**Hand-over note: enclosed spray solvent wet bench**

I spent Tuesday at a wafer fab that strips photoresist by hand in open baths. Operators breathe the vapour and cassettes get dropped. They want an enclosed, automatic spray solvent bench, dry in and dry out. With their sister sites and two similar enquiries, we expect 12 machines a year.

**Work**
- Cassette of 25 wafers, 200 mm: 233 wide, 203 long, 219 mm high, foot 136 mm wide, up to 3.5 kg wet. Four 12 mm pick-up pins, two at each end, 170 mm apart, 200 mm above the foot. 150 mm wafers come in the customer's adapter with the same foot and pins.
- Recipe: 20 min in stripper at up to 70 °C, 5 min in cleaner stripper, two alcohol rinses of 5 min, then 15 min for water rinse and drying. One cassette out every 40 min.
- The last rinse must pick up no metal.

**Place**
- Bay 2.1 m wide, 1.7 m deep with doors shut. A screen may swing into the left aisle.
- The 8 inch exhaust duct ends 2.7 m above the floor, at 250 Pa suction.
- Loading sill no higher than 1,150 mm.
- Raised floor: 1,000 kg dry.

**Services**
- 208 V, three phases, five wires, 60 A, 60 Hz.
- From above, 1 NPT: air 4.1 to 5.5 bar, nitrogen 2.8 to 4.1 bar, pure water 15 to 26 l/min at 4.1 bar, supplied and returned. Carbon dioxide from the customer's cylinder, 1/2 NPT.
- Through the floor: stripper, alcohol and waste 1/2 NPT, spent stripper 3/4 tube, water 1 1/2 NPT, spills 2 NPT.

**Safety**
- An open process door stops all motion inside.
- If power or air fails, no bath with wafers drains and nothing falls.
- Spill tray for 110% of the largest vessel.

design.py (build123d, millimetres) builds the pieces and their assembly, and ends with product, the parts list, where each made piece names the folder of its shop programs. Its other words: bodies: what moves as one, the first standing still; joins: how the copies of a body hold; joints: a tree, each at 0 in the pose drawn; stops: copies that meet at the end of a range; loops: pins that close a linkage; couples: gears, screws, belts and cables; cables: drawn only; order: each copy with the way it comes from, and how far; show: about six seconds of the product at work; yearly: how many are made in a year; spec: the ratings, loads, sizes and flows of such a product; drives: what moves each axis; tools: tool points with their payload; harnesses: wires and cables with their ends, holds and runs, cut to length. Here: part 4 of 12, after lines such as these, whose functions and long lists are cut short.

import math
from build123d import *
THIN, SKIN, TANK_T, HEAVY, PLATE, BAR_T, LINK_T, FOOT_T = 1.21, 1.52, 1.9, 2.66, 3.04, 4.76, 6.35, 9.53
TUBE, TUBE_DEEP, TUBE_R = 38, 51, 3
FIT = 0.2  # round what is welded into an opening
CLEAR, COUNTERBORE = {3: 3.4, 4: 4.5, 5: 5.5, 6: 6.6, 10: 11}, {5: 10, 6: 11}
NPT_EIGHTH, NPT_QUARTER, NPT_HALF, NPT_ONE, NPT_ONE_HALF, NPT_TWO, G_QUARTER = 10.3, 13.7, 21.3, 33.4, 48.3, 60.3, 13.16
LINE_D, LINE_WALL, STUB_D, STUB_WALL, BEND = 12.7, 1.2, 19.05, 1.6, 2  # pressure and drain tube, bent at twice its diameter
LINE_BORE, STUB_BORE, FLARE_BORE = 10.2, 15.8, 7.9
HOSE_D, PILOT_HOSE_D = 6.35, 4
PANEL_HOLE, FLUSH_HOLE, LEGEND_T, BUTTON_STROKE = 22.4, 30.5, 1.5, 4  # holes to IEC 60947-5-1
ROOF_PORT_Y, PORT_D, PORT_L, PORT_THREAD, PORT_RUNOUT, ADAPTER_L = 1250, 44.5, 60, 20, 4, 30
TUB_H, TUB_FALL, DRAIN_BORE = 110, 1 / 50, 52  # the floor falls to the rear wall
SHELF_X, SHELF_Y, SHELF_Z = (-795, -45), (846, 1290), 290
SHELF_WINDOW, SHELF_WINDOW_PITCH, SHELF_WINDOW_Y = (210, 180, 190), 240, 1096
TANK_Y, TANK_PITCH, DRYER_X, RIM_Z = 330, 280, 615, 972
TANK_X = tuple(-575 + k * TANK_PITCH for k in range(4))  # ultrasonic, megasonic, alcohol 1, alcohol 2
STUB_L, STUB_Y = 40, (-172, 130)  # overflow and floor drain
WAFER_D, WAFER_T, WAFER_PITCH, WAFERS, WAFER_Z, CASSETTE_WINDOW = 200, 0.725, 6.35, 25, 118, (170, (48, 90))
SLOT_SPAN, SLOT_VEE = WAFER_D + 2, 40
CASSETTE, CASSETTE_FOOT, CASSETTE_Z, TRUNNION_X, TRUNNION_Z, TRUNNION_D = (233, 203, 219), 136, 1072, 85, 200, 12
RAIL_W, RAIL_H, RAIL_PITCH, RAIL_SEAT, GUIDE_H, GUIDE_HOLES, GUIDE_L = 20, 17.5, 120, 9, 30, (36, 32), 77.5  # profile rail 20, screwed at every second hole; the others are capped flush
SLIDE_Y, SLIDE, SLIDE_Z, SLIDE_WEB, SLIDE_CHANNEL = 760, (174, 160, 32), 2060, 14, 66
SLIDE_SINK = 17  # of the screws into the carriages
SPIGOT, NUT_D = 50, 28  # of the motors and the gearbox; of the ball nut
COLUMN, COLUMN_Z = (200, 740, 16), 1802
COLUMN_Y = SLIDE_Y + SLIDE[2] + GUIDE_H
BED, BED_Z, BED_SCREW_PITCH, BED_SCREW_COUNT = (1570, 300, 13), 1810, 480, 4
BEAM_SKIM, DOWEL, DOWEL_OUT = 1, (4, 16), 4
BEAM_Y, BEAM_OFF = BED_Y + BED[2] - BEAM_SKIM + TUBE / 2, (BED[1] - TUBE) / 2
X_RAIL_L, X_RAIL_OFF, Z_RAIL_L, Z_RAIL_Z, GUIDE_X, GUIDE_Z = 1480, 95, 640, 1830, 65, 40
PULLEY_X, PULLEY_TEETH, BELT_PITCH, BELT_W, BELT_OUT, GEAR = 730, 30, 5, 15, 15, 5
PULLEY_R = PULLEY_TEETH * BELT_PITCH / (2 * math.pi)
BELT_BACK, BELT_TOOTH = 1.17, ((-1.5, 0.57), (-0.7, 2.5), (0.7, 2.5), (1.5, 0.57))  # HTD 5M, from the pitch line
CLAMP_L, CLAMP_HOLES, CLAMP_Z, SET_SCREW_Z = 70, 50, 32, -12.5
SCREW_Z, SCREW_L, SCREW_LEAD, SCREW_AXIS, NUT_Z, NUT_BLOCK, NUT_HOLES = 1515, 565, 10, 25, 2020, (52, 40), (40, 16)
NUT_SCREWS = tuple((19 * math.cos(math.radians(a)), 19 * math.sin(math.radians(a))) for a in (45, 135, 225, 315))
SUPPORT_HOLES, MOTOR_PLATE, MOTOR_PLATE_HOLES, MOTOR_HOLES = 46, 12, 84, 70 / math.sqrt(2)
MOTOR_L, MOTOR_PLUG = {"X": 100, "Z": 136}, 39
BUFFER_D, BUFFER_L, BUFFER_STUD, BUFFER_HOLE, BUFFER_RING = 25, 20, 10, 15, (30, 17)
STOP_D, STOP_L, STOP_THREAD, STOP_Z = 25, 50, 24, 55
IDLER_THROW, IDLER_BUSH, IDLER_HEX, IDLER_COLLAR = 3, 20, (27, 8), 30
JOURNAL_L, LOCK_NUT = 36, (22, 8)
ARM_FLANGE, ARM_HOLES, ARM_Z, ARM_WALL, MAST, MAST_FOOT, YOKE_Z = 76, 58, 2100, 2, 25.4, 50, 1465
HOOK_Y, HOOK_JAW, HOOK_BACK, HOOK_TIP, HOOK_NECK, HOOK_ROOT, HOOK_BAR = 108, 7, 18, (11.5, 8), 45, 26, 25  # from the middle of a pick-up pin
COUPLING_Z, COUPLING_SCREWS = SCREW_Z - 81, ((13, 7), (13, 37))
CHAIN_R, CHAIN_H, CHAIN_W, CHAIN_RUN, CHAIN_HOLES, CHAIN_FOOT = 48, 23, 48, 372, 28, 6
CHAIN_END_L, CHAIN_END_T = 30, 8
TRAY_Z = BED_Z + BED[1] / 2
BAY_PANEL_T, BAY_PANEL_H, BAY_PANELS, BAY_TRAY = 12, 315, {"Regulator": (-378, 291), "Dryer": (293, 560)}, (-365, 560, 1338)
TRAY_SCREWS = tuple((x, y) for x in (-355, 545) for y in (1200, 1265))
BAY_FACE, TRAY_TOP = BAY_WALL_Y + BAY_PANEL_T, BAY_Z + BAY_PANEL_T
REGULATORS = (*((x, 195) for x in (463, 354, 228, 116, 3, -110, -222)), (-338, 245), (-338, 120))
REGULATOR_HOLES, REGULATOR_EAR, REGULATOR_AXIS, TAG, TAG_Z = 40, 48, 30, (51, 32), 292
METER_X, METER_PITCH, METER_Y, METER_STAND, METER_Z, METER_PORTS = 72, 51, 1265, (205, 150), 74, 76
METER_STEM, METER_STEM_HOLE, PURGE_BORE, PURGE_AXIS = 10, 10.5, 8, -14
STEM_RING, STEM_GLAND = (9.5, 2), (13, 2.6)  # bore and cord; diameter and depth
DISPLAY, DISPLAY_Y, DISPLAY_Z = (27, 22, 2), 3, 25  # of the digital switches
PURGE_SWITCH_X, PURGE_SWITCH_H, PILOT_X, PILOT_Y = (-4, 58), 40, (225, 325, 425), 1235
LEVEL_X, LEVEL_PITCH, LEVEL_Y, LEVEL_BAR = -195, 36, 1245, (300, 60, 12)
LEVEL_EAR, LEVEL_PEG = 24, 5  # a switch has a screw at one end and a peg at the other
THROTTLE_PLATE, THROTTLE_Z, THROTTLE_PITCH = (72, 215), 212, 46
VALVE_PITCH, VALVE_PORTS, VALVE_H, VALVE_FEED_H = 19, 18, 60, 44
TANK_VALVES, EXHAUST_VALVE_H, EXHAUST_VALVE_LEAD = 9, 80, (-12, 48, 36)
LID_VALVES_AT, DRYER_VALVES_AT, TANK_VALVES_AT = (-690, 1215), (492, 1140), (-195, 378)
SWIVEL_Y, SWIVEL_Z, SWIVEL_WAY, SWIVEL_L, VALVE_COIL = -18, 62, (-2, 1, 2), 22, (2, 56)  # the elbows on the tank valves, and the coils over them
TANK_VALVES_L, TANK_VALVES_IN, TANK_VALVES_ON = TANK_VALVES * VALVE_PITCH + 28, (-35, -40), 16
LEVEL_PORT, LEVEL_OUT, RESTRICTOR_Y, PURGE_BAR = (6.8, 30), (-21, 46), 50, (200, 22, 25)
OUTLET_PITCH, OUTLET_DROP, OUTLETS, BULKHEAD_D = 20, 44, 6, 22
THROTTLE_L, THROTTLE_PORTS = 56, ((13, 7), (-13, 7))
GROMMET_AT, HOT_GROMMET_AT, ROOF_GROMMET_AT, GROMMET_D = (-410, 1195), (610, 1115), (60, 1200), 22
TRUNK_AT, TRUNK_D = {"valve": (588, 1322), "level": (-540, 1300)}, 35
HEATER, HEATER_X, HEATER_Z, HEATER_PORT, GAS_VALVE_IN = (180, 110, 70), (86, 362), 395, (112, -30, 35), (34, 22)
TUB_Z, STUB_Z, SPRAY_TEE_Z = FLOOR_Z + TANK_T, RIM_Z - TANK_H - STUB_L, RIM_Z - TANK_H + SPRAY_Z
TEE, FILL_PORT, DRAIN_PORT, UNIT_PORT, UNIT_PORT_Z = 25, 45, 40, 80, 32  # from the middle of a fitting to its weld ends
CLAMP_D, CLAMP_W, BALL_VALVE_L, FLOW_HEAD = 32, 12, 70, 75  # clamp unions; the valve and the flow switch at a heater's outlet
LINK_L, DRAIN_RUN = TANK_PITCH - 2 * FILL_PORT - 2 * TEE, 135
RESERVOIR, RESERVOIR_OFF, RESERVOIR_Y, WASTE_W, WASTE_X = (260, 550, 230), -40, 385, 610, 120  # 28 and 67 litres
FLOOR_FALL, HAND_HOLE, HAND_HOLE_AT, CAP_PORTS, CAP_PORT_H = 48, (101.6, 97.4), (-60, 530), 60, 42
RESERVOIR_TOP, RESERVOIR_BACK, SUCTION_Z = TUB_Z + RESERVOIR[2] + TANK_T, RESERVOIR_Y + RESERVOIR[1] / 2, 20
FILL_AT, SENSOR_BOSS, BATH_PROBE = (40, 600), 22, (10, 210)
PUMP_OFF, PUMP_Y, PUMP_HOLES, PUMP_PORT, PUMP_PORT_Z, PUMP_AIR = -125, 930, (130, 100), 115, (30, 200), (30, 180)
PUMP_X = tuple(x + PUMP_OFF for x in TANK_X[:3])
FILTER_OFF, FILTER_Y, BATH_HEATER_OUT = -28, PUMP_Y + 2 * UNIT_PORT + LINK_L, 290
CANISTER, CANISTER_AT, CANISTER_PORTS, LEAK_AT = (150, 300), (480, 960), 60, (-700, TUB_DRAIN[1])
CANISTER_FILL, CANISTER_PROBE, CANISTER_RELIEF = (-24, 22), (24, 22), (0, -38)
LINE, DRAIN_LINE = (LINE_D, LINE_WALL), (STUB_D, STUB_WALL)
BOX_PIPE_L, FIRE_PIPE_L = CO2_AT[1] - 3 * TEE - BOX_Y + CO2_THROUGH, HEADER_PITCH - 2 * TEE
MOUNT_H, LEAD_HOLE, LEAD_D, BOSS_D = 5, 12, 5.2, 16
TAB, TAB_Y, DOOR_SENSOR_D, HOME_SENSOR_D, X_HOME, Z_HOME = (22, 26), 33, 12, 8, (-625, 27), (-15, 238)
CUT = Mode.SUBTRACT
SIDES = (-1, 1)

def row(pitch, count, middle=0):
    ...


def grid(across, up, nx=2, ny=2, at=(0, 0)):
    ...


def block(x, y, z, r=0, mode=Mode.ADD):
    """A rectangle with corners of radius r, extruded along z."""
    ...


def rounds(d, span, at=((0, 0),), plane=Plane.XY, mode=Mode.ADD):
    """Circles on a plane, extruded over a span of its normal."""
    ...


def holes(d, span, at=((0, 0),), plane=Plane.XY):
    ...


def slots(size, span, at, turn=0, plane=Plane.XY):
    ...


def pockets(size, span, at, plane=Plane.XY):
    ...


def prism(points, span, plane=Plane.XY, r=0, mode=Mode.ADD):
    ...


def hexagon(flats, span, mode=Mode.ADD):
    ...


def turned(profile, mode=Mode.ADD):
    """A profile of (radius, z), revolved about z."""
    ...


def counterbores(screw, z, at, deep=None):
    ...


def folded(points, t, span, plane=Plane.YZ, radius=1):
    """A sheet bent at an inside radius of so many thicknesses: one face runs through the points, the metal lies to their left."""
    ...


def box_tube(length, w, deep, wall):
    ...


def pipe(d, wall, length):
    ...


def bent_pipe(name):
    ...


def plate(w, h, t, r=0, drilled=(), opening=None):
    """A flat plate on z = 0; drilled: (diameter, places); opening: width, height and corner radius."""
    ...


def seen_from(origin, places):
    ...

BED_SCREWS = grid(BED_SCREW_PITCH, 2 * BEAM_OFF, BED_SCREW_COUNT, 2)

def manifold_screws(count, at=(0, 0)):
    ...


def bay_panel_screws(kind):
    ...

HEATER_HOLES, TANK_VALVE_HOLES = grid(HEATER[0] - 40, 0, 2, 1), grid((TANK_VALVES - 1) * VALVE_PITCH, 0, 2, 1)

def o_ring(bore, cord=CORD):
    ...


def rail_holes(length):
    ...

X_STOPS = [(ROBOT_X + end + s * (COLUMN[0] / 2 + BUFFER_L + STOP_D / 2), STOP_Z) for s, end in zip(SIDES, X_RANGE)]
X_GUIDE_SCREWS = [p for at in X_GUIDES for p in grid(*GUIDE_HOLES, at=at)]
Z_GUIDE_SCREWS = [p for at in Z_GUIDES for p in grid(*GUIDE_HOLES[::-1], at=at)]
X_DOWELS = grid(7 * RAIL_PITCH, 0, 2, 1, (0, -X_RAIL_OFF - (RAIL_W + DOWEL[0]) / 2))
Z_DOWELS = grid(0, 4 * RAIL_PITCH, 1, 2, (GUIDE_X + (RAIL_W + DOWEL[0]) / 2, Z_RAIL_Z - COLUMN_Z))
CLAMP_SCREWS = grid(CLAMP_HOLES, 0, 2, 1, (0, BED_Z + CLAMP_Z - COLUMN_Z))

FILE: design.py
FIXED_HOLES, FREE_HOLES = grid(SUPPORT_HOLES, 13, at=(0, -17.5)), grid(SUPPORT_HOLES, 0, 2, 1, (0, SCREW_L + 4))
SUPPORT_SCREWS = seen_from((0, COLUMN_Z - SCREW_Z), FIXED_HOLES + FREE_HOLES)
NUT_BLOCK_SCREWS = grid(*NUT_HOLES, at=(0, 4))
MOTOR_SCREWS, GEARBOX_SCREWS = (grid(MOTOR_HOLES, MOTOR_HOLES, at=(x, 0)) for x in (0, PULLEY_X))
FORK_X = (-TRUNNION_X - HOOK_BACK, TRUNNION_X + HOOK_ROOT)
YOKE_SCREWS = grid(MAST_FOOT - 12, MAST_FOOT - 12)
MAST_Z, ARM_L = YOKE_Z + 2 * LINK_T, SLIDE_Y - FOOT_T - TANK_Y + TUBE / 2


def make_robot_bed():
    w, h, t = BED
    with BuildPart() as part:
        block(w, h, (-t, 0))
        counterbores(6, 0, BED_SCREWS)
        counterbores(5, 0, GEARBOX_SCREWS)
        holes(5, (-t, 0), [(x, s * X_RAIL_OFF) for x in rail_holes(X_RAIL_L) for s in SIDES])
        holes(CLEAR[10], (-t, 0), X_STOPS)
        holes(SPIGOT, (-t, 0), [(PULLEY_X, 0)])  # H7, for the gearbox's spigot
        holes(IDLER_BUSH, (-t, 0), [(-PULLEY_X, -IDLER_THROW)])  # H7
        holes(HOME_SENSOR_D, (-t, 0), [X_HOME])
        holes(DOWEL[0], (-t, 0), X_DOWELS)  # H7
    return part.part


def make_robot_column():
    w, h, t = COLUMN
    with BuildPart() as part:
        block(w, h, (-t, 0))
        counterbores(5, 0, X_GUIDE_SCREWS + CLAMP_SCREWS, 5.4)
        holes(5, (-t, 0), [(s * GUIDE_X, z + Z_RAIL_Z - COLUMN_Z) for z in rail_holes(Z_RAIL_L) for s in SIDES] + chain_bracket_screws())
        holes(6, (-t, 0), SUPPORT_SCREWS)
        for s in SIDES:
            holes(6, (s * (w / 2 - BUFFER_HOLE), s * w / 2), [(BED_Z + STOP_Z - COLUMN_Z, -t / 2)], Plane.YZ)
        holes(HOME_SENSOR_D, (-t, 0), [Z_HOME])
        holes(DOWEL[0], (-t, 0), Z_DOWELS)  # H7
        holes(6, (h / 2 - 18, h / 2), grid(MOTOR_PLATE_HOLES, 0, 2, 1, (0, -t / 2)), Plane.XZ)
    return part.part


def make_robot_slide():
    w, h, t = SLIDE
    with BuildPart() as part:
        block(w, h, (-t, 0))
        block(SLIDE_CHANNEL, h, (-t, -SLIDE_WEB), mode=CUT)
        counterbores(5, 0, Z_GUIDE_SCREWS, SLIDE_SINK)
        counterbores(5, 0, seen_from((0, SLIDE_Z - NUT_Z), NUT_BLOCK_SCREWS))
        holes(6, (-SLIDE_WEB, 0), grid(ARM_HOLES - 8, ARM_HOLES, at=(0, ARM_Z - SLIDE_Z)))
    return part.part


def make_nut_block():
    w, h = NUT_BLOCK
    face = COLUMN_Y - SCREW_AXIS - SLIDE_Y - SLIDE_WEB
    with BuildPart() as part:
        block(w, (-face, SCREW_AXIS - 4), h)
        holes(NUT_D, h)
        holes(5, (-h / 2, 13 - h / 2), NUT_SCREWS)
        holes(5, (face - 12, face), NUT_BLOCK_SCREWS, Plane.XZ)
    return part.part


def make_motor_plate():
    fixing = grid(MOTOR_PLATE_HOLES, 0, 2, 1, (0, SCREW_AXIS + COLUMN[2] / 2))
    with BuildPart() as part:
        block(MOTOR_PLATE_HOLES + 20, (-34, SCREW_AXIS + COLUMN[2]), (0, MOTOR_PLATE), 4)
        holes(SPIGOT, (0, MOTOR_PLATE))  # H7, for the motor's spigot
        holes(5, (0, MOTOR_PLATE), MOTOR_SCREWS)
        holes(CLEAR[6], (0, MOTOR_PLATE), fixing)
    return part.part


def rail_section(length, play=0, mode=Mode.ADD):
    w, waist, h = RAIL_W / 2 + play, 7.3 + play, RAIL_H
    half = [(w, -play), (w, 0.45 * h), (waist, 0.58 * h), (waist, 0.68 * h), (w, 0.8 * h), (w, 0.95 * h + play), (w - 0.05 * h, h + play)]
    prism(half + [(-y, z) for y, z in half[::-1]], length, Plane.YZ, mode=mode)


def profile_rail(length):
    at = [(x, 0) for x in rail_holes(length)]
    with BuildPart() as part:
        rail_section(length)
        holes(6, (0, RAIL_H), at)
        holes(9.5, (RAIL_SEAT, RAIL_H), at)
    return part.part


def make_x_rail():
    return profile_rail(X_RAIL_L)


def make_z_rail():
    return profile_rail(Z_RAIL_L)


def make_guide_carriage():
    with BuildPart() as part:
        block(50.5, 44, (4.6, GUIDE_H))
        block(GUIDE_L, 42.6, (4.6, GUIDE_H - 1.3))
        rail_section(GUIDE_L, 0.15, CUT)
        holes(5, (GUIDE_H - 6, GUIDE_H), grid(*GUIDE_HOLES))
    return part.part


def make_buffer():
    with BuildPart() as part:
        rounds(BUFFER_D, (0, BUFFER_L))
        rounds(6, (-BUFFER_STUD, 0))
    return part.part


def make_buffer_ring():
    d, bore = BUFFER_RING
    return pipe(d, (d - bore) / 2, BUFFER_L)


def make_stop_post():
    r = STOP_D / 2
    with BuildPart() as part:
        turned([(0, -STOP_L), (r, -STOP_L), (r, 0), (5, 0), (5, -STOP_THREAD), (0, -STOP_THREAD)])
    return part.part


def make_idler_bush():
    """Turned by its hexagon, it draws the belt tight; the idler's stud then clamps it in the bed."""
    flats, head = IDLER_HEX
    with BuildPart() as part:
        hexagon(flats, (-head, 0))
        rounds(IDLER_BUSH - 0.05, (0, BED[2] - 0.5))
        holes(10, (-head, BED[2]), [(IDLER_THROW, 0)])
    return part.part


def motor_plugs(length):
    return -0.5 * length, 25 - length  # power, encoder


def servo_motor(length):
    """Flange 60, its face on z = 0, the plugs toward +y."""
    with BuildPart() as part:
        block(60, 60, (17 - length, 0), 4)
        holes(11, (-length, -7.5), MOTOR_SCREWS)
        rounds(56, (-length, 17 - length))
        rounds(SPIGOT, (0, 3))
        holes(CLEAR[5], (-7.5, 0), MOTOR_SCREWS)
        for z in motor_plugs(length):
            block(18, (28, MOTOR_PLUG), (z - 8, z + 8))
            holes(12, (-MOTOR_PLUG, 9.5 - MOTOR_PLUG), [(0, z)], Plane.XZ)
            rounds(8, (-MOTOR_PLUG, 9.5 - MOTOR_PLUG), [(0, z)], Plane.XZ)
        holes(14.2, (-80, 3))
        holes(28.4, (-75.1, -14.9))
    return part.part


def make_x_motor():
    return servo_motor(MOTOR_L["X"])


def make_z_motor():
    return servo_motor(MOTOR_L["Z"])


def make_z_motor_shaft():
    with BuildPart() as part:
        turned([(0, -75), (14, -75), (14, -15), (7, -15), (7, 29.5), (6.5, 30), (0, 30)])
    return part.part


def make_x_motor_shaft():
    with BuildPart() as part:
        add(make_z_motor_shaft())
        block(5, (4, 9), (8, 26))  # key
    return part.part


def make_gearbox():
    with BuildPart() as part:
        block(60, 60, (-14, 0), 4)
        rounds(58, (-56, -14))
        block(60, 60, (-78, -56), 4)
        rounds(SPIGOT, (0, 7))
        holes(5, (-12, 0), MOTOR_SCREWS)
        holes(5, (-78, -66), MOTOR_SCREWS)
        holes(16.2, (-42, 7))
        holes(30.2, (-78, -42))
        holes(SPIGOT, (-78, -74))
    return part.part


def make_gearbox_output():
    with BuildPart() as part:
        turned([(0, -42), (8, -42), (8, 36.5), (7.5, 37), (0, 37)])
        block(5, (5, 10), (12, 34))  # key
    return part.part


def make_gearbox_input():
    with BuildPart() as part:
        rounds(30, (-74, -44))
        rounds(8, (-44, -42.1))  # sun pinion
        holes(14, (-74, -48))
        block(5, (0, 9.3), (-74, -48), mode=CUT)
    return part.part


def timing_pulley(bore):
    """HTD 5M, the belt's middle on z = 0."""
    tip = PULLEY_R - 0.57
    turned([(bore / 2, -10), (25.5, -10), (25.5, -8.5), (tip, -8.5), (tip, 8.5), (25.5, 8.5), (25.5, 10), (bore / 2, 10)])
    grooves = [(k + 0.5) * 2 * math.pi / PULLEY_TEETH for k in range(PULLEY_TEETH)]
    holes(3.3, 17, [((tip - 0.55) * math.sin(a), (tip - 0.55) * math.cos(a)) for a in grooves])


def make_drive_pulley():
    with BuildPart() as part:
        timing_pulley(16)
        turned([(8, -18), (16.5, -18), (16.5, -10), (8, -10)])
        block(5, (5, 10.3), (-18, 10), mode=CUT)
        holes(4, (0, 17), [(0, SET_SCREW_Z)], Plane.XZ)
    return part.part


def make_idler_pulley():
    with BuildPart() as part:
        timing_pulley(15.05)
    return part.part


def make_idler_axle():
    with BuildPart() as part:
        turned([(0, -BELT_OUT - 15), (5, -BELT_OUT - 15), (5, -BELT_OUT), (7.5, -BELT_OUT), (7.5, 10.1), (11, 10.1), (11, 13), (0, 13)])
        rounds(IDLER_COLLAR, (-BELT_OUT, -10.1))
        hexagon(6, (8, 13), CUT)
    return part.part


def make_belt():
    run, turn = 2 * PULLEY_X, math.pi * PULLEY_R

    def on_loop(s, inward):
        way, s = (1, s) if s < run + turn else (-1, s - run - turn)
        a, r = max(s - run, 0) / PULLEY_R, PULLEY_R - inward
        return way * (min(s, run) - PULLEY_X + r * math.sin(a)), way * r * math.cos(a)
    teeth = round(2 * (run + turn) / BELT_PITCH)
    inside = [on_loop((k + 0.5) * BELT_PITCH + u, v) for k in range(teeth) for u, v in BELT_TOOTH]
    back = SlotCenterToCenter(run, 2 * (PULLEY_R + BELT_BACK)).wire()
    with BuildPart() as part:
        extrude(Pos(0, 0, -BELT_W / 2) * Face(back, [Wire.make_polygon(inside)]), BELT_W, dir=(0, 0, 1), clean=False)
    return part.part


def make_belt_clamp():
    back, edge = GUIDE_H - BELT_OUT, BELT_W / 2 + 0.5
    with BuildPart() as part:
        block(CLAMP_L, (PULLEY_R - 9, CLAMP_Z + 7), (-edge, back))
        teeth = [(x + u, PULLEY_R - v) for x in row(BELT_PITCH, CLAMP_L // BELT_PITCH + 2) for u, v in BELT_TOOTH]
        prism([*teeth, (teeth[-1][0], PULLEY_R + BELT_BACK), (teeth[0][0], PULLEY_R + BELT_BACK)], 2 * edge, mode=CUT)
        holes(5, (back - 12, back), grid(CLAMP_HOLES, 0, 2, 1, (0, CLAMP_Z)))
    return part.part


def make_ball_screw():
    with BuildPart() as part:
        turned([(0, -51), (5, -51), (5, -JOURNAL_L), (6, -JOURNAL_L), (6, 0), (8, 0), (8, SCREW_L), (5, SCREW_L), (5, SCREW_L + 11), (0, SCREW_L + 11)])
    return part.part


def make_ball_nut():
    with BuildPart() as part:
        turned([(8, -10), (24, -10), (24, 0), (NUT_D / 2, 0), (NUT_D / 2, 47), (8, 47)])
        block(48, 40, (-10, 47), mode=Mode.INTERSECT)
        holes(CLEAR[5], (-10, 0), NUT_SCREWS)
    return part.part


def screw_support(span, bore, fixing):
    block(60, (SCREW_AXIS - 43, SCREW_AXIS), span)
    holes(bore, span)
    holes(CLEAR[6], 60, fixing, Plane.XZ)
    holes(11, (11, 20), fixing, Plane.XZ)


def make_fixed_support():
    with BuildPart() as part:
        screw_support((-30, -5), 12.05, FIXED_HOLES)
        turned([(6.03, -5), (17, -5), (17, -0.05), (6.03, -0.05)])
        holes(LOCK_NUT[0] + 2, (-JOURNAL_L, LOCK_NUT[1] + 0.05 - JOURNAL_L))
    return part.part


def make_lock_nut():
    """Clamps the fixed support's bearings against the screw's shoulder."""
    d, h = LOCK_NUT
    with BuildPart() as part:
        rounds(d, (0, h))
        holes(12, (0, h))
        pockets((3, 3), (0, h), grid(d - 3, 0, 2, 1) + grid(0, d - 3, 1, 2))
    return part.part


def make_free_support():
    with BuildPart() as part:
        screw_support((SCREW_L - 6, SCREW_L + 14), 10.05, FREE_HOLES)
        holes(22, (SCREW_L - 6, SCREW_L + 0.05))
    return part.part


def make_coupling():
    folds = [(r, z + u) for z in row(4, 4, 20) for r, u in ((16, 0), (19, 2))]
    with BuildPart() as part:
        turned([(7, 0), (20, 0), (20, 14), *folds, (16, 30), (20, 30), (20, 44), (5, 44), (5, 30), (7, 30)])
        for span in ((0, 13), (31, 44)):  # clamp hubs
            block(1.5, (0, 20), span, mode=CUT)
        for d, span in ((4, (-16, 0)), (CLEAR[4], (0, 5)), (7.5, (5, 20))):
            holes(d, span, COUPLING_SCREWS, Plane.YZ)
    return part.part


def make_arm_flange():
    return plate(ARM_FLANGE - 8, ARM_FLANGE, FOOT_T, 4, [(CLEAR[6], grid(ARM_HOLES - 8, ARM_HOLES)), (12, [(0, 0)])])


def make_robot_arm():
    with BuildPart() as part:
        box_tube(ARM_L, TUBE, TUBE, ARM_WALL)
    return part.part


def make_robot_mast():
    with BuildPart() as part:
        box_tube(ARM_Z - TUBE / 2 - MAST_Z, MAST, MAST, ARM_WALL)
    return part.part


def make_mast_foot():
    return plate(MAST_FOOT + 4, MAST_FOOT + 4, LINK_T, 4, [(CLEAR[5], YOKE_SCREWS), (8, [(0, 0)])])


def make_fork_yoke():
    with BuildPart() as part:
        block(FORK_X, 2 * HOOK_Y + 20, (0, LINK_T), 6)
        for s in SIDES:
            block((s * (MAST_FOOT / 2 + 4), s * 2 * TRUNNION_X), 2 * HOOK_Y - 30, (0, LINK_T), 15, CUT)
        holes(5, (0, LINK_T), YOKE_SCREWS)
    return part.part


def make_fork_hook():
    """The pins at one end of the cassette lie in its two vees. The robot sets the cassette down, sinks, and steps 22 to the left.
    It is coated with PFA once it is welded to the yoke."""
    top, vee, (tip_x, tip_z) = YOKE_Z - CASSETTE_Z - TRUNNION_Z, -TRUNNION_D / math.sqrt(2), HOOK_TIP
    leg = [(-HOOK_BACK, top), (-HOOK_BACK, -10), (-10, -HOOK_BACK), (3, -HOOK_BACK), (tip_x, -10), (tip_x, tip_z), (tip_x - 2, tip_z), (HOOK_JAW, 2),
           (HOOK_JAW, vee + HOOK_JAW), (0, vee), (-HOOK_JAW, vee + HOOK_JAW), (-HOOK_JAW, HOOK_NECK), (HOOK_ROOT, top - HOOK_BAR), (HOOK_ROOT, top)]
    with BuildPart() as part:
        block(FORK_X, (top - HOOK_BAR, top), BAR_T)
        for s in SIDES:
            prism([(s * TRUNNION_X + x, z) for x, z in leg], BAR_T, r=0.8)
    return part.part


CHAIN_TOP = TRAY_Z + BAR_T + 2 * CHAIN_R + CHAIN_H
CHAIN_SCREWS = grid(0, CHAIN_HOLES, 1, 2, (-55, 0))
CHAIN_END_SCREWS = grid(0, CHAIN_HOLES, 1, 2, (-CHAIN_END_L / 2, 0))


def chain_bracket_screws():
    return grid(40, 0, 2, 1, (0, CHAIN_TOP + 30 - COLUMN_Z))


def make_drag_chain():
    """Its cross bars are split along the outer radius, where the cables are pressed in."""
    mid = CHAIN_R + CHAIN_H / 2
    with BuildPart() as part:
        for outer, inner, wide, mode in ((CHAIN_H, CHAIN_H, CHAIN_W, Mode.ADD), (18, 18, 37, CUT), (CHAIN_H + 2, 18, 22, CUT)):
            with BuildSketch(Plane.XZ), Locations((0, mid)):
                SlotCenterToCenter(2 * CHAIN_RUN, 2 * CHAIN_R + outer)
                SlotCenterToCenter(2 * CHAIN_RUN, 2 * CHAIN_R - inner, mode=CUT)
                Rectangle(2 * CHAIN_RUN, 4 * mid, align=(Align.MIN, Align.CENTER), mode=Mode.INTERSECT)
            extrude(amount=wide / 2, both=True, mode=mode)
        for x in row(31, 12, CHAIN_RUN / 2):  # windows between the links' cross bars
            block((x - 8, x + 8), 37, (0, 2 * mid), mode=CUT)
        block((-70, 0), CHAIN_W, (0, 2.5))
        rounds(10, (0, CHAIN_FOOT), CHAIN_SCREWS)
        holes(CLEAR[4], (0, CHAIN_FOOT), CHAIN_SCREWS)
    return part.part


def make_chain_end():
    """The moving end link, from the top of the chain; its cheeks take the last link between them."""
    with BuildPart() as part:
        block((-CHAIN_END_L, CHAIN_H / 2), CHAIN_W + 7, (-CHAIN_H, CHAIN_END_T))
        block((-CHAIN_END_L, CHAIN_H / 2), CHAIN_W + 1, (-CHAIN_H, 0.5), mode=CUT)
        holes(4, (0, CHAIN_END_T), CHAIN_END_SCREWS)  # brass inserts
    return part.part


def make_chain_tray():
    w = CHAIN_W / 2 + 10
    with BuildPart() as part:
        folded([(-w, 28), (-w, 0), (w, 0), (w, 28)], BAR_T, (-110, PULLEY_X))
        holes(4, (0, BAR_T), CHAIN_SCREWS)
    return part.part


def make_chain_bracket():
    with BuildPart() as part:
        reach = BEAM_Y - COLUMN_Y - COLUMN[2]
        folded([(0, 42), (0, CHAIN_END_T), (reach + CHAIN_W / 2, CHAIN_END_T)], PLATE, (-62, 30))
        holes(CLEAR[4], (CHAIN_END_T, CHAIN_END_T + PLATE), seen_from((0, -reach), CHAIN_END_SCREWS))
        holes(CLEAR[5], (-PLATE, 0), seen_from((0, CHAIN_TOP - COLUMN_Z), chain_bracket_screws()), Plane.XZ)
    return part.part


def make_cassette():
    w, length, h = CASSETTE
    foot = CASSETTE_FOOT / 2
    outside = [(foot, 0), (foot, 32), (106, 84), (106, h - 6), (w / 2, h - 6), (w / 2, h)]
    inside = [(foot - 8, 0), (foot - 8, 46), (94, 100), (94, h)]
    reach, apex = SLOT_SPAN / 2, -WAFER_D / 2 / math.cos(math.radians(SLOT_VEE))  # each wafer lies in a vee, clear of its slot's sides
    knee = apex + reach * math.tan(math.radians(SLOT_VEE))
    with BuildPart() as part:
        prism(outside + [(-x, z) for x, z in outside[::-1]], length, Plane.XZ)
        prism(inside + [(-x, z) for x, z in inside[::-1]], length - 16, Plane.XZ, mode=CUT)
        block(CASSETTE_FOOT - 16, length, (0, 90), mode=CUT)
        block(w, *CASSETTE_WINDOW, mode=CUT)
        with BuildSketch(*[Plane.XZ.offset(y) for y in row(WAFER_PITCH, WAFERS)]), Locations((0, WAFER_Z)):
            Polygon((-reach, h), (-reach, knee), (0, apex), (reach, knee), (reach, h), align=None)
        extrude(amount=0.85, both=True, mode=CUT)
        for s in SIDES:
            rounds(TRUNNION_D, (s * length / 2, s * (HOOK_Y + 7)), grid(2 * TRUNNION_X, 0, 2, 1, (0, TRUNNION_Z)), Plane.XZ)
    return part.part


def make_wafer():
    r = WAFER_D / 2
    with BuildPart() as part:
        rounds(WAFER_D, WAFER_T)
        prism([(0, r - 1), (2, r + 1), (-2, r + 1)], WAFER_T, mode=CUT)
    return part.part


# ---------------------------------------------------------------- pneumatic bay; upright plates are drawn as seen from the rear
def bay_panel(kind):
    x0, x1 = BAY_PANELS[kind]
    ears = [p for x, z in REGULATORS if x0 < x < x1 for p in grid(REGULATOR_HOLES, 0, 2, 1, (-x, z + REGULATOR_EAR))]
    with BuildPart() as part:
        block((-x1, -x0), (0, BAY_PANEL_H), (0, BAY_PANEL_T))
        holes(4, (0, BAY_PANEL_T), ears)
        holes(CLEAR[4], (0, BAY_PANEL_T), [(-x, z) for x, z in bay_panel_screws(kind)])
    return part.part


def make_regulator_panel():
    return bay_panel("Regulator")


def make_dryer_panel():
    return bay_panel("Dryer")


PILOT_HOLES, PILOT_FOOT = [(-17, 38), (17, -38)], 3
PILOT_PORTS = ([(-20, 12), (20, 12)], [(20, 12)])  # supply and exhaust; pump
LEVEL_XS = row(LEVEL_PITCH, 8)


def make_bay_tray():
    with BuildPart() as part:
        block(BAY_TRAY[:2], (0, BAY_TRAY[2] - BAY_FACE), (0, BAY_PANEL_T))
        holes(4, (0, BAY_PANEL_T), [(x + u, PILOT_Y - BAY_FACE + v) for x in PILOT_X for u, v in PILOT_HOLES])
        holes(4, (0, BAY_PANEL_T), seen_from((0, BAY_FACE), manifold_screws(4, DRYER_VALVES_AT)))
        holes(CLEAR[4], (0, BAY_PANEL_T), seen_from((0, BAY_FACE), TRAY_SCREWS))
    return part.part


def make_meter_stand():
    w, h = METER_STAND
    with BuildPart() as part:
        block(w, (0, h), (-BAY_PANEL_T, 0))
        fillet(part.edges().filter_by(Axis.Z).group_by(Axis.Y)[-1], 6)
        holes(METER_STEM_HOLE, (-BAY_PANEL_T, 0), grid(METER_PITCH, METER_PORTS, 4, 2, (0, METER_Z)))
        holes(CLEAR[4], (-BAY_PANEL_T, 0), grid(METER_PITCH, METER_PORTS / 2, 4, 2, (0, METER_Z)))
        holes(4, (-h, 12 - h), [(METER_X - x + u, -BAY_PANEL_T / 2) for x in PURGE_SWITCH_X for u in (-10, 10)], Plane.XZ)
    return part.part


def make_level_bar():
    return plate(*LEVEL_BAR, drilled=[(4, [(x, LEVEL_EAR) for x in LEVEL_XS]), (LEVEL_PEG, [(x, -LEVEL_EAR) for x in LEVEL_XS])])


def make_throttle_plate():
    w, h = THROTTLE_PLATE
    return plate(w, h, BAY_PANEL_T, drilled=[(CLEAR[4], grid(0, h - 16, 1, 2)), (4, grid(26, THROTTLE_PITCH, 2, 4))])


def make_regulator():
    """On its wall bracket at z = 0; the ports lie along x, the gauge faces +z."""
    axis = [(0, REGULATOR_AXIS)]
    with BuildPart() as part:
        block(40, (-18, 20), (REGULATOR_AXIS - 20, REGULATOR_AXIS + 20), 3)
        rounds(30, (18, 27), axis, Plane.XZ)
        rounds(37, (-38, -20), axis, Plane.XZ)
        rounds(28, (-68, -38), axis, Plane.XZ)
        holes(3, (-68, -44), [(14.5 * math.cos(k * math.pi / 5), REGULATOR_AXIS + 14.5 * math.sin(k * math.pi / 5)) for k in range(10)], Plane.XZ)
        block(44, (28, 30), (0, REGULATOR_AXIS))
        block(55, (28, REGULATOR_EAR + 9), (0, 2), 4)
        holes(CLEAR[4], (0, 2), grid(REGULATOR_HOLES, 0, 2, 1, (0, REGULATOR_EAR)))
        for s in SIDES:
            holes(NPT_QUARTER, (s * 10, s * 20), axis, Plane.YZ)
        holes(NPT_EIGHTH, (REGULATOR_AXIS + 10, REGULATOR_AXIS + 20))
    return part.part


def make_elbow_fitting():
    with BuildPart() as part:
        rounds(NPT_QUARTER, (-8, 20))
        rounds(12, (-16, 0), [(0, 13)], Plane.XZ)
        prism([(10 * math.cos(k * math.pi / 3), 13 + 10 * math.sin(k * math.pi / 3)) for k in range(6)], (-32, -16), Plane.XZ)
        holes(6, (-8, 15))
        holes(5, (-32, 0), [(0, 13)], Plane.XZ)
    return part.part


def make_air_gauge():
    with BuildPart() as part:
        turned([(0, -8), (NPT_EIGHTH / 2, -8), (NPT_EIGHTH / 2, 0), (7, 0), (7, 12), (21, 12), (21, 36), (19, 36), (19, 32), (0, 32)])
        rounds(4, (32, 35))
        prism([(-11, -12), (7, 5), (5, 7)], (34, 34.6))
    return part.part


def make_air_gauge_dial():
    with BuildPart() as part:
        rounds(38, (32, 33))
        holes(4, (32, 33))
        with BuildSketch(Plane.XY.offset(33)), PolarLocations(16, 11, -45, 297):
            Rectangle(3.5, 0.6)
        extrude(amount=-0.3, mode=CUT)
    return part.part


def switch_case(y, z):
    block(31, (y - 15.5, y + 15.5), (z, z + 28), 2)
    w, h, t = DISPLAY
    pockets((w, h), (z + DISPLAY_Z, z + DISPLAY_Z + t), [(0, y + DISPLAY_Y)])
    pockets((w - 2, h - 2), (z + DISPLAY_Z, z + 28), [(0, y + DISPLAY_Y)])  # the bezel laps the display
    for x in row(9, 3):
        block((x - 3.5, x + 3.5), (y - 13, y - 9), (z + 28, z + 29), 1)


def make_switch_display():
    return plate(*DISPLAY)


def make_pressure_switch():
    with BuildPart() as part:
        turned([(0, -8), (NPT_EIGHTH / 2, -8), (NPT_EIGHTH / 2, 0), (7, 0), (7, 10), (0, 10)])
        switch_case(0, 10)
    return part.part


def make_purge_switch():
    """Its foot lies on y = 0, on the top edge of the flowmeter stand."""
    with BuildPart() as part:
        block(33, (0, 2), (-BAY_PANEL_T, 12))
        block(33, (0, PURGE_SWITCH_H - 11), (10, 12))
        switch_case(PURGE_SWITCH_H, 1)
        rounds(9, (-10, 1), [(0, PURGE_SWITCH_H)])
        holes(CLEAR[4], (-2, 0), grid(20, 0, 2, 1, (0, -BAY_PANEL_T / 2)), Plane.XZ)
    return part.part


def make_flowmeter():
    with BuildPart() as part:
        block(25, 122, (0, 22), 2)
        block(22, (34, 58), (22, 24), 1)
        holes(6, (-METER_PORTS / 2 - 4, METER_PORTS / 2 + 4), [(0, 12)], Plane.XZ)
        rounds(METER_STEM - 0.1, (-BAY_PANEL_T - 8, 0), grid(0, METER_PORTS, 1, 2))  # stems
        holes(5, (-BAY_PANEL_T - 8, 12), grid(0, METER_PORTS, 1, 2))
        holes(4, (0, 7), grid(0, METER_PORTS / 2, 1, 2))  # brass inserts
        slots((7, 0.6), (21.7, 22), grid(15, 5.5, 2, 10, (0, -6)))
    return part.part


def make_flowmeter_knob():
    with BuildPart() as part:
        turned([(0, 22), (5, 22), (5, 28), (8, 28), (7, 44), (0, 44)])
    return part.part

def make_purge_manifold():
    """Cemented behind the stand, with an O-ring round the inlet stem of each flowmeter."""
    w, h, t = PURGE_BAR
    with BuildPart() as part:
        block(w, h, (-t, 0))
        holes(PURGE_BORE, (PURGE_BORE - w / 2, w / 2), [(0, PURGE_AXIS)], Plane.YZ)
        holes(NPT_QUARTER, (w / 2 - 13, w / 2), [(0, PURGE_AXIS)], Plane.YZ)
        holes(METER_STEM, (PURGE_AXIS, 0), grid(METER_PITCH, 0, 4, 1))
        holes(STEM_GLAND[0], (-STEM_GLAND[1], 0), grid(METER_PITCH, 0, 4, 1))
    return part.part


def make_stem_ring():
    return o_ring(*STEM_RING)


def make_pilot_valve():
    with BuildPart() as part:
        block(46, 92, (0, 24), 2)
        block(19, (-48, 50), (24, 52), 1)
        block(16, (50, 76), (26, 50), 2)
        for s, ports in zip(SIDES, PILOT_PORTS):
            holes(NPT_QUARTER, (s * 13, s * 23), ports, Plane.YZ)
        holes(CLEAR[4], (0, 24), PILOT_HOLES)
        holes(8, (PILOT_FOOT, 24), PILOT_HOLES)
    return part.part


def make_level_switch():
    with BuildPart() as part:
        block(22, 58, (0, 3), 3)
        rounds(34, 20, [(0, 19)], Plane.YZ)
        rounds(6, (-26, 3 - LEVEL_OUT[0]), [LEVEL_PORT], Plane.XZ)  # the gas passes it on its way to the tank
        rounds(5, (LEVEL_PORT[1], LEVEL_OUT[1]), [(LEVEL_PORT[0], LEVEL_OUT[0])])
        rounds(LEVEL_PEG - FIT, (-6, 0), [(0, -LEVEL_EAR)])
        holes(CLEAR[4], (0, 3), [(0, LEVEL_EAR)])
    return part.part


def make_restrictor_rail():
    """A row of tees along x, each with an orifice that lets a few bubbles a second to its level switch."""
    at, reach = [(x, 0) for x in LEVEL_XS], RESTRICTOR_Y - 20
    with BuildPart() as part:
        rounds(7, (LEVEL_XS[0] - 20, LEVEL_XS[-1] + 6), plane=Plane.YZ)
        rounds(5, (0, 10), at, Plane.XZ)
        rounds(8, (10, reach), at, Plane.XZ)
        holes(6, (reach - 6, reach), at, Plane.XZ)
    return part.part


def make_throttle_pair():
    with BuildPart() as part:
        block(40, 14, (0, 8), 1)
        block(16, 36, (0, 12), 2)
        rounds(9, THROTTLE_L, THROTTLE_PORTS, Plane.YZ)
        rounds(7, (12, 26), grid(0, 26, 1, 2))
        holes(CLEAR[4], (0, 8), grid(26, 0, 2, 1))
    return part.part


def manifold_feeds(count):
    return grid(count * VALVE_PITCH + 14, 0, 2, 1, (0, -20))


def valve_manifold(count, outlets):
    """Solenoid valves in a row, with push-in fittings on top and a supply at each end; the fittings without a hose are plugged."""
    length = count * VALVE_PITCH + 28
    with BuildPart() as part:
        block(length + 24, 20, (0, 4), 3)
        block(length, 58, (0, 24))
        for x in row(VALVE_PITCH, count):
            block(tuple(row(VALVE_PITCH - 1, 2, x)), (-29, 62), (24, VALVE_H - 9), 1)
        rounds(10, (VALVE_H - 9, VALVE_H), grid(VALVE_PITCH, VALVE_PORTS, count, outlets))
        rounds(12, (24, VALVE_FEED_H), manifold_feeds(count))
        holes(CLEAR[4], (0, 4), manifold_screws(count))
    return part.part


def make_lid_valves():
    """Without current each valve shuts both its lines."""
    return valve_manifold(4, 2)


def make_dryer_valves():
    """The throttles in its exhausts set the speed of the dryer's lid and of the dump valve."""
    with BuildPart() as part:
        add(valve_manifold(4, 2))
        rounds(7, (VALVE_H - 9, VALVE_H - 4), grid(VALVE_PITCH, 14, 2, 2, (VALVE_PITCH, 34)))
    return part.part


def swivel(k):
    return Plane((row(VALVE_PITCH, TANK_VALVES)[k], SWIVEL_Y, SWIVEL_Z), z_dir=SWIVEL_WAY)


def make_tank_valves():
    """Each valve has a swivel elbow, and over it a coil with its core nut and hand override. The air comes in below, and goes on at the end."""
    outlets, (x, y), (low, high) = grid(VALVE_PITCH, 0, TANK_VALVES, 1, (0, SWIVEL_Y)), TANK_VALVES_IN, VALVE_COIL
    with BuildPart() as part:
        block(TANK_VALVES_L, 58, (0, 24), 2)
        for u, _ in outlets:
            block(tuple(row(VALVE_PITCH - 1, 2, u)), (-28, low - 1), (24, 48), 1)
            block(tuple(row(VALVE_PITCH - 2, 2, u)), VALVE_COIL, (24, 54), 2)
            rounds(9, (54, 58), [(u, low + 22)])
            rounds(5, (54, 57), [(u, low + 7)])
        block(TANK_VALVES * VALVE_PITCH, (high - 4, high + 8), (24, 42), 2)  # plug rail
        with BuildSketch(Plane.XY.offset(48)):
            with Locations(*outlets):
                RegularPolygon(6, 6, major_radius=False)
        extrude(amount=5)
        rounds(10.5, (53, SWIVEL_Z + 6), outlets)
        for k in range(TANK_VALVES):
            rounds(9.5, (0, SWIVEL_L - 4), plane=swivel(k))
            rounds(7, (SWIVEL_L - 4, SWIVEL_L), plane=swivel(k))
        block((x - 8, x + 8), (y - 8, -29), (4, 22), 2)
        rounds(12, (22, VALVE_FEED_H), [TANK_VALVES_IN])
        rounds(12, (0, TANK_VALVES_L / 2 + TANK_VALVES_ON), [(SWIVEL_Y, 12)], Plane.YZ)
        holes(4, (0, 10), TANK_VALVE_HOLES)
    return part.part


def make_gas_distributor():
    """Hangs under the bay's roof by its inlet; the nitrogen's last outlet is plugged."""
    outlets = grid(0, OUTLET_PITCH, 1, OUTLETS)
    with BuildPart() as part:
        block(28, OUTLETS * OUTLET_PITCH + 8, (-24, 0), 3)
        rounds(BULKHEAD_D, (0, ADAPTER_L))
        rounds(10, (-32, -24), outlets)
        rounds(16, (-OUTLET_DROP, -30), outlets)
        holes(12, OUTLETS * OUTLET_PITCH, [(0, -12)], Plane.XZ)
        holes(FLARE_BORE, (-12, ADAPTER_L))
        holes(4, (-OUTLET_DROP, -12), outlets)
    return part.part


def make_exhaust_valve():
    """Screwed on the air distributor's inlet. Without current it shuts the supply and vents all valves and pumps."""
    h, (x, y, z) = EXHAUST_VALVE_H, EXHAUST_VALVE_LEAD
    with BuildPart() as part:
        hexagon(27, (-10, 12))
        block(40, 40, (12, h - 20), 3)
        hexagon(21, (h - 20, h))
        block(-2 * x, (20, y + 10), (z - 15, z + 15), 2)  # coil
        rounds(18, (20, 55), [(0, z)], Plane.YZ)  # silencer
        holes(BULKHEAD_D, (-10, 0))
        holes(FLARE_BORE, (0, h))
    return part.part


def grommet(d, bore, sheet=SKIN):
    r = d / 2
    with BuildPart() as part:
        turned([(bore / 2, -sheet - 3), (r, -sheet - 3), (r + d / 12, -sheet), (r, -sheet), (r, 0), (r + 3, 0), (r + 3, 3), (bore / 2, 3)])
    return part.part


def make_hose_grommet():
    return grommet(GROMMET_D, 14, TANK_T)


def make_trunk_grommet():
    return grommet(TRUNK_D, 28)


def make_heater():
    """Warms the dryer's nitrogen; it is screwed to the bay's wall from behind."""
    (w, h, deep), (end, *axis) = HEATER, HEATER_PORT
    with BuildPart() as part:
        block(w, h, (0, deep), 2)
        rounds(9, (h / 2, h / 2 + 6), grid(64, 0, 2, 1, (0, deep - 20)), Plane.XZ)  # the cover's cap nuts
        rounds(BOSS_D, (-14, 0))  # cable gland, through the wall
        rounds(30, w + 12, [tuple(axis)], Plane.YZ)
        rounds(24, 2 * end, [tuple(axis)], Plane.YZ)
        holes(8, 2 * end, [tuple(axis)], Plane.YZ)
        for s in SIDES:
            holes(NPT_QUARTER, (s * (end - 10), s * end), [tuple(axis)], Plane.YZ)
        holes(4, (0, 10), HEATER_HOLES)
    return part.part


def make_gas_valve():
    """Screwed into a heater's inlet at z = 0; the hose comes along y."""
    out, z = GAS_VALVE_IN
    with BuildPart() as part:
        rounds(NPT_QUARTER, (-8, 0))
        hexagon(17, (0, 9))
        block(24, 26, (9, 35), 2)
        rounds(12, (-out, 0), [(0, z)], Plane.XZ)
        rounds(22, (12, 32), [(0, z)], Plane.YZ)  # coil
        holes(5, (-8, z + 3))
        holes(4, (-out, 0), [(0, z)], Plane.XZ)
    return part.part


def make_tag():
    return plate(*TAG, LEGEND_T, 2)


def make_throttle_legend():
    return plate(TAG[0], THROTTLE_PLATE[1], LEGEND_T, 3)


def make_level_legend():
    return plate(LEVEL_BAR[0] - 30, 42, LEGEND_T, 3)


# ---------------------------------------------------------------- under the deck
FILTER_HOLES, BATH_HEATER_HOLES = grid(110, 0, 2, 1), [(-28, -52), (28, 52)]
SHELF_UNITS = {"Pump": ([(x, PUMP_Y) for x in PUMP_X], grid(*PUMP_HOLES)), "Bath heater": ([(x, PUMP_Y) for x in TANK_X[:2]], BATH_HEATER_HOLES),
               "Filter": ([(x + FILTER_OFF, FILTER_Y) for x in TANK_X[:2]], FILTER_HOLES)}


def make_pump_shelf():
    """It stands level on the falling floor; its windows let spills run off to the drain."""
    y0, y1 = (y - PUMP_Y for y in SHELF_Y)
    low, lower = (TUB_Z - TUB_FALL * (y - RESERVOIR_BACK) - SHELF_Z for y in (SHELF_Y[0], SHELF_Y[1] - LINK_T))
    (w, deep, high), middle = SHELF_WINDOW, sum(SHELF_X) / 2
    with BuildPart() as part:
        folded([(y1, lower), (y1, 0), (y0, 0), (y0, low)], LINK_T, SHELF_X, radius=2)
        slots((w, deep), (-LINK_T, 0), grid(SHELF_WINDOW_PITCH, 0, 3, 1, (middle, SHELF_WINDOW_Y - PUMP_Y)))
        slots((w, high), (-y1, -y0), grid(SHELF_WINDOW_PITCH, 0, 3, 1, (middle, low)), plane=Plane.XZ)
        holes(6, (-LINK_T, 0), [(x + u, y + v - PUMP_Y) for places, fixing in SHELF_UNITS.values() for x, y in places for u, v in fixing])
    return part.part


def clamp_port(d, bore, y, at):
    """A sanitary union along y: two ferrules in their clamp, and a weld end."""
    s = math.copysign(1, y)
    rounds(d, (0, -y), [at], Plane.XZ)
    rounds(36, (s * 28 - y, s * 14 - y), [at], Plane.XZ)
    block(tuple(row(8, 2, at[0])), (y - s * 25, y - s * 17), (at[1] + 12, at[1] + 28))
    holes(bore, (0, -y), [at], Plane.XZ)


def make_pump():
    """Two diaphragm chambers on one air motor: it draws at the front, below, and delivers at the rear, above."""
    ports = [(0, z) for z in PUMP_PORT_Z]
    with BuildPart() as part:
        block(PUMP_HOLES[0] + 24, PUMP_HOLES[1] + 24, (0, 6), 8)
        block(80, 70, (6, 165), 8)
        rounds(12, (165, PUMP_AIR[1]), [(PUMP_AIR[0], 0)])
        for s in SIDES:
            rounds(116, (s * 35, s * 78), [(0, 115)], Plane.XZ)
        rounds(30, (26, 205), grid(0, 136, 1, 2))
        rounds(32, 174, ports, Plane.XZ)
        clamp_port(STUB_D, STUB_BORE, -PUMP_PORT, ports[0])
        clamp_port(LINE_D, LINE_BORE, PUMP_PORT, ports[1])
        holes(20, 160, ports, Plane.XZ)
        holes(16, PUMP_PORT_Z, grid(0, 136, 1, 2))
        holes(CLEAR[6], (0, 6), grid(*PUMP_HOLES))
    return part.part


def make_filter():
    """The inlet opens round the cartridge, the outlet under its core; the bowl lifts off its ring nut.
    With its vent open, the two drain cocks empty the bowl and the heater; they are drawn shut and fixed."""
    with BuildPart() as part:
        block(130, 60, (0, 6), 8)
        turned([(0, 6), (44, 6), (44, 60), (48, 60), (48, 78), (38, 78), (38, 330), (30, 346), (0, 352)])
        for x in row(2 * FILTER_OFF, 2):
            clamp_port(LINE_D, LINE_BORE, -UNIT_PORT, (x, UNIT_PORT_Z))
        hexagon(14, (350, 364))  # vent plug
        rounds(14, (-72, -30), grid(40, 0, 2, 1, (0, UNIT_PORT_Z - 6)), Plane.XZ)
        for x in row(40, 2):
            block((x - 2, x + 2), (50, 68), (UNIT_PORT_Z - 6, UNIT_PORT_Z + 14))
        turned([(0, 26), (12, 26), (12, 315), (33, 315), (33, 62), (20, 62), (20, 50), (36.5, 50), (36.5, 329), (29, 344), (0, 350)], CUT)
        holes(12, (26, 52), [(FILTER_OFF, 0)])
        holes(11, (0, 6 - FILTER_OFF), [(0, UNIT_PORT_Z)], Plane.YZ)
        holes(CLEAR[6], (0, 6), FILTER_HOLES)
    return part.part


def make_bath_heater():
    """The stripper rises round the element; the terminals lie in a flameproof head.
    The switch at its outlet has one contact that makes above 5 l/min, and one that breaks at 85 C."""
    top = BATH_HEATER_OUT + 30
    with BuildPart() as part:
        block(80, 128, (0, 6), 8)
        turned([(0, 6), (30, 6), (30, top), (20, top), (20, top + 20), (44, top + 20), (44, top + 70), (46, top + 70), (46, top + 82), (36, top + 92), (0, top + 92)])
        clamp_port(LINE_D, LINE_BORE, UNIT_PORT, (0, UNIT_PORT_Z))
        clamp_port(LINE_D, LINE_BORE, -UNIT_PORT, (0, BATH_HEATER_OUT))
        rounds(24, (-66, 0), [(0, top + 44)], Plane.XZ)  # cable gland
        for d, span in ((22, (10 - FLOW_HEAD, 0)), (12, (-FLOW_HEAD, 0))):
            rounds(d, span, [(0, BATH_HEATER_OUT)], Plane.YZ)
        turned([(0, 20), (28, 20), (28, top - 12), (16, top - 12), (16, 50), (0, 50)], CUT)
        holes(CLEAR[6], (0, 6), BATH_HEATER_HOLES)
    return part.part


def vessel_wrap(w, suction_x):
    """Its floor falls to the pump's suction, under the hand hole."""
    _, deep, h = RESERVOIR
    with BuildPart() as part:
        folded([(-deep / 2, h), (-deep / 2, FLOOR_FALL), (deep / 2, 0), (deep / 2, h)], TANK_T, w - 2 * TANK_T)
        holes(STUB_BORE, (-deep / 2, TANK_T - deep / 2), [(suction_x, SUCTION_Z)], Plane.XZ)
    return part.part


def make_reservoir_wrap():
    return vessel_wrap(RESERVOIR[0], PUMP_OFF - RESERVOIR_OFF)


def make_waste_wrap():
    return vessel_wrap(WASTE_W, PUMP_X[2] - WASTE_X)


def make_reservoir_end():
    """Its foot is cut to the fall of the tub."""
    _, deep, h = RESERVOIR
    with BuildPart() as part:
        prism([(-deep / 2, TUB_FALL * deep), (deep / 2, 0), (deep / 2, h), (-deep / 2, h)], TANK_T)
    return part.part


def vessel_top(w, inlets, fills=()):
    drilled = [(STUB_BORE, inlets), (HAND_HOLE[1], [HAND_HOLE_AT])] + [(LINE_BORE, [at]) for at in fills]
    return plate(w, RESERVOIR[1], TANK_T, drilled=[(d, seen_from((0, RESERVOIR_Y), at)) for d, at in drilled])


def make_reservoir_top():
    return vessel_top(RESERVOIR[0], [(-RESERVOIR_OFF, TANK_Y + STUB_Y[0])], seen_from((RESERVOIR_OFF, 0), [FILL_AT]))


def make_waste_top():
    inlets = [(x, STUB_Y[0]) for x in TANK_X[2:]] + [(x + DRAIN_RUN, STUB_Y[1]) for x in TANK_X[1:]]
    return vessel_top(WASTE_W, seen_from((WASTE_X, -TANK_Y), inlets))


def make_hand_hole():
    """One port of its cap takes the probe; by the other the vessel breathes into the exhausted plenum."""
    d, bore = HAND_HOLE
    with BuildPart() as part:
        turned([(bore / 2, 0), (d / 2, 0), (d / 2, 18), (64, 18), (64, 34), (54, 34), (54, 30), (0, 30), (0, 27), (bore / 2, 27)])
        block(16, (-84, -62), (20, 32), 3)  # wing nut
        rounds(SENSOR_BOSS, (30, CAP_PORT_H), grid(0, CAP_PORTS, 1, 2))
        holes(G_QUARTER, (27, CAP_PORT_H), grid(0, CAP_PORTS, 1, 2))
    return part.part


def make_bath_probe():
    """It takes the temperature at its tip, and switches there and 80 higher: the low point stops pump and heater, the high point the filling."""
    d, length = BATH_PROBE
    with BuildPart() as part:
        turned([(0, -length), (d / 2, -length), (d / 2, -11), (G_QUARTER / 2, -11), (G_QUARTER / 2, 0), (9, 0), (9, 32), (6, 32), (6, 42), (0, 42)])
        hexagon(19, (0, 9))
    return part.part


def make_leak_sensor():
    with BuildPart() as part:
        turned([(0, 0), (18, 0), (18, 3), (13, 3), (13, 16), (11, 18), (0, 18)])
        rounds(7, (0, 22), [(0, 11)], Plane.YZ)
    return part.part


def make_canister_ring():
    return pipe(CANISTER[0] + 2 + 2 * SKIN, SKIN, 80)


def make_canister():
    """Warm nitrogen bubbles from the dip tube through the alcohol, and carries its vapour to the dryer.
    It is filled from the alcohol main, between the two points of its level probe."""
    r, h = CANISTER[0] / 2, CANISTER[1]
    ports = grid(CANISTER_PORTS, 0, 2, 1, (0, -20))
    with BuildPart() as part:
        turned([(0, 10), (r - 6, 10), (r - 6, 0), (r, 0), (r, h - 50), (r - 8, h - 32), (r - 26, h - 24), (0, h - 24)])
        turned([(0, 12), (r - 2, 12), (r - 2, h - 51), (r - 9.5, h - 33.5), (r - 26, h - 26), (0, h - 26)], CUT)
        rounds(14, (h - 24, h), ports)
        rounds(LINE_D, (h - 24, h), [CANISTER_FILL])
        rounds(SENSOR_BOSS, (h - 24, h - 12), [CANISTER_PROBE])
        rounds(16, (h - 24, h + 16), [CANISTER_RELIEF])  # relief valve, into the exhausted plenum
        holes(LINE_BORE, (h - 30, h), [CANISTER_FILL])
        holes(G_QUARTER, (h - 30, h), [CANISTER_PROBE])
        rounds(HOSE_D, (24, h - 24), ports[:1])
        holes(4, (24, h), ports)
    return part.part


# ---------------------------------------------------------------- pipework, orbital welded
def make_suction_pipe():
    return bent_pipe("Suction pipe")


def make_discharge_pipe():
    return bent_pipe("Discharge pipe")


def make_feed_pipe():
    return bent_pipe("Feed pipe")


def make_drain_pipe():
    return bent_pipe("Drain pipe")


def make_spent_pipe():
    return bent_pipe("Spent pipe")


def make_stripper_pipe():
    return bent_pipe("Stripper pipe")


def make_alcohol_pipe():
    return bent_pipe("Alcohol pipe")


def make_canister_pipe():
    return bent_pipe("Canister pipe")


def make_waste_pipe():
    return bent_pipe("Waste pipe")


def make_fire_main():
    return bent_pipe("Fire main")


def make_room_fire_pipe():
    return bent_pipe("Room fire pipe")


def make_box_fire_pipe():
    return pipe(*LINE, BOX_PIPE_L)


def make_fire_pipe():
    return pipe(*LINE, FIRE_PIPE_L)


def make_header_bend():
    return bent_pipe("Header bend")


def make_link_pipe():
    return pipe(*LINE, LINK_L)
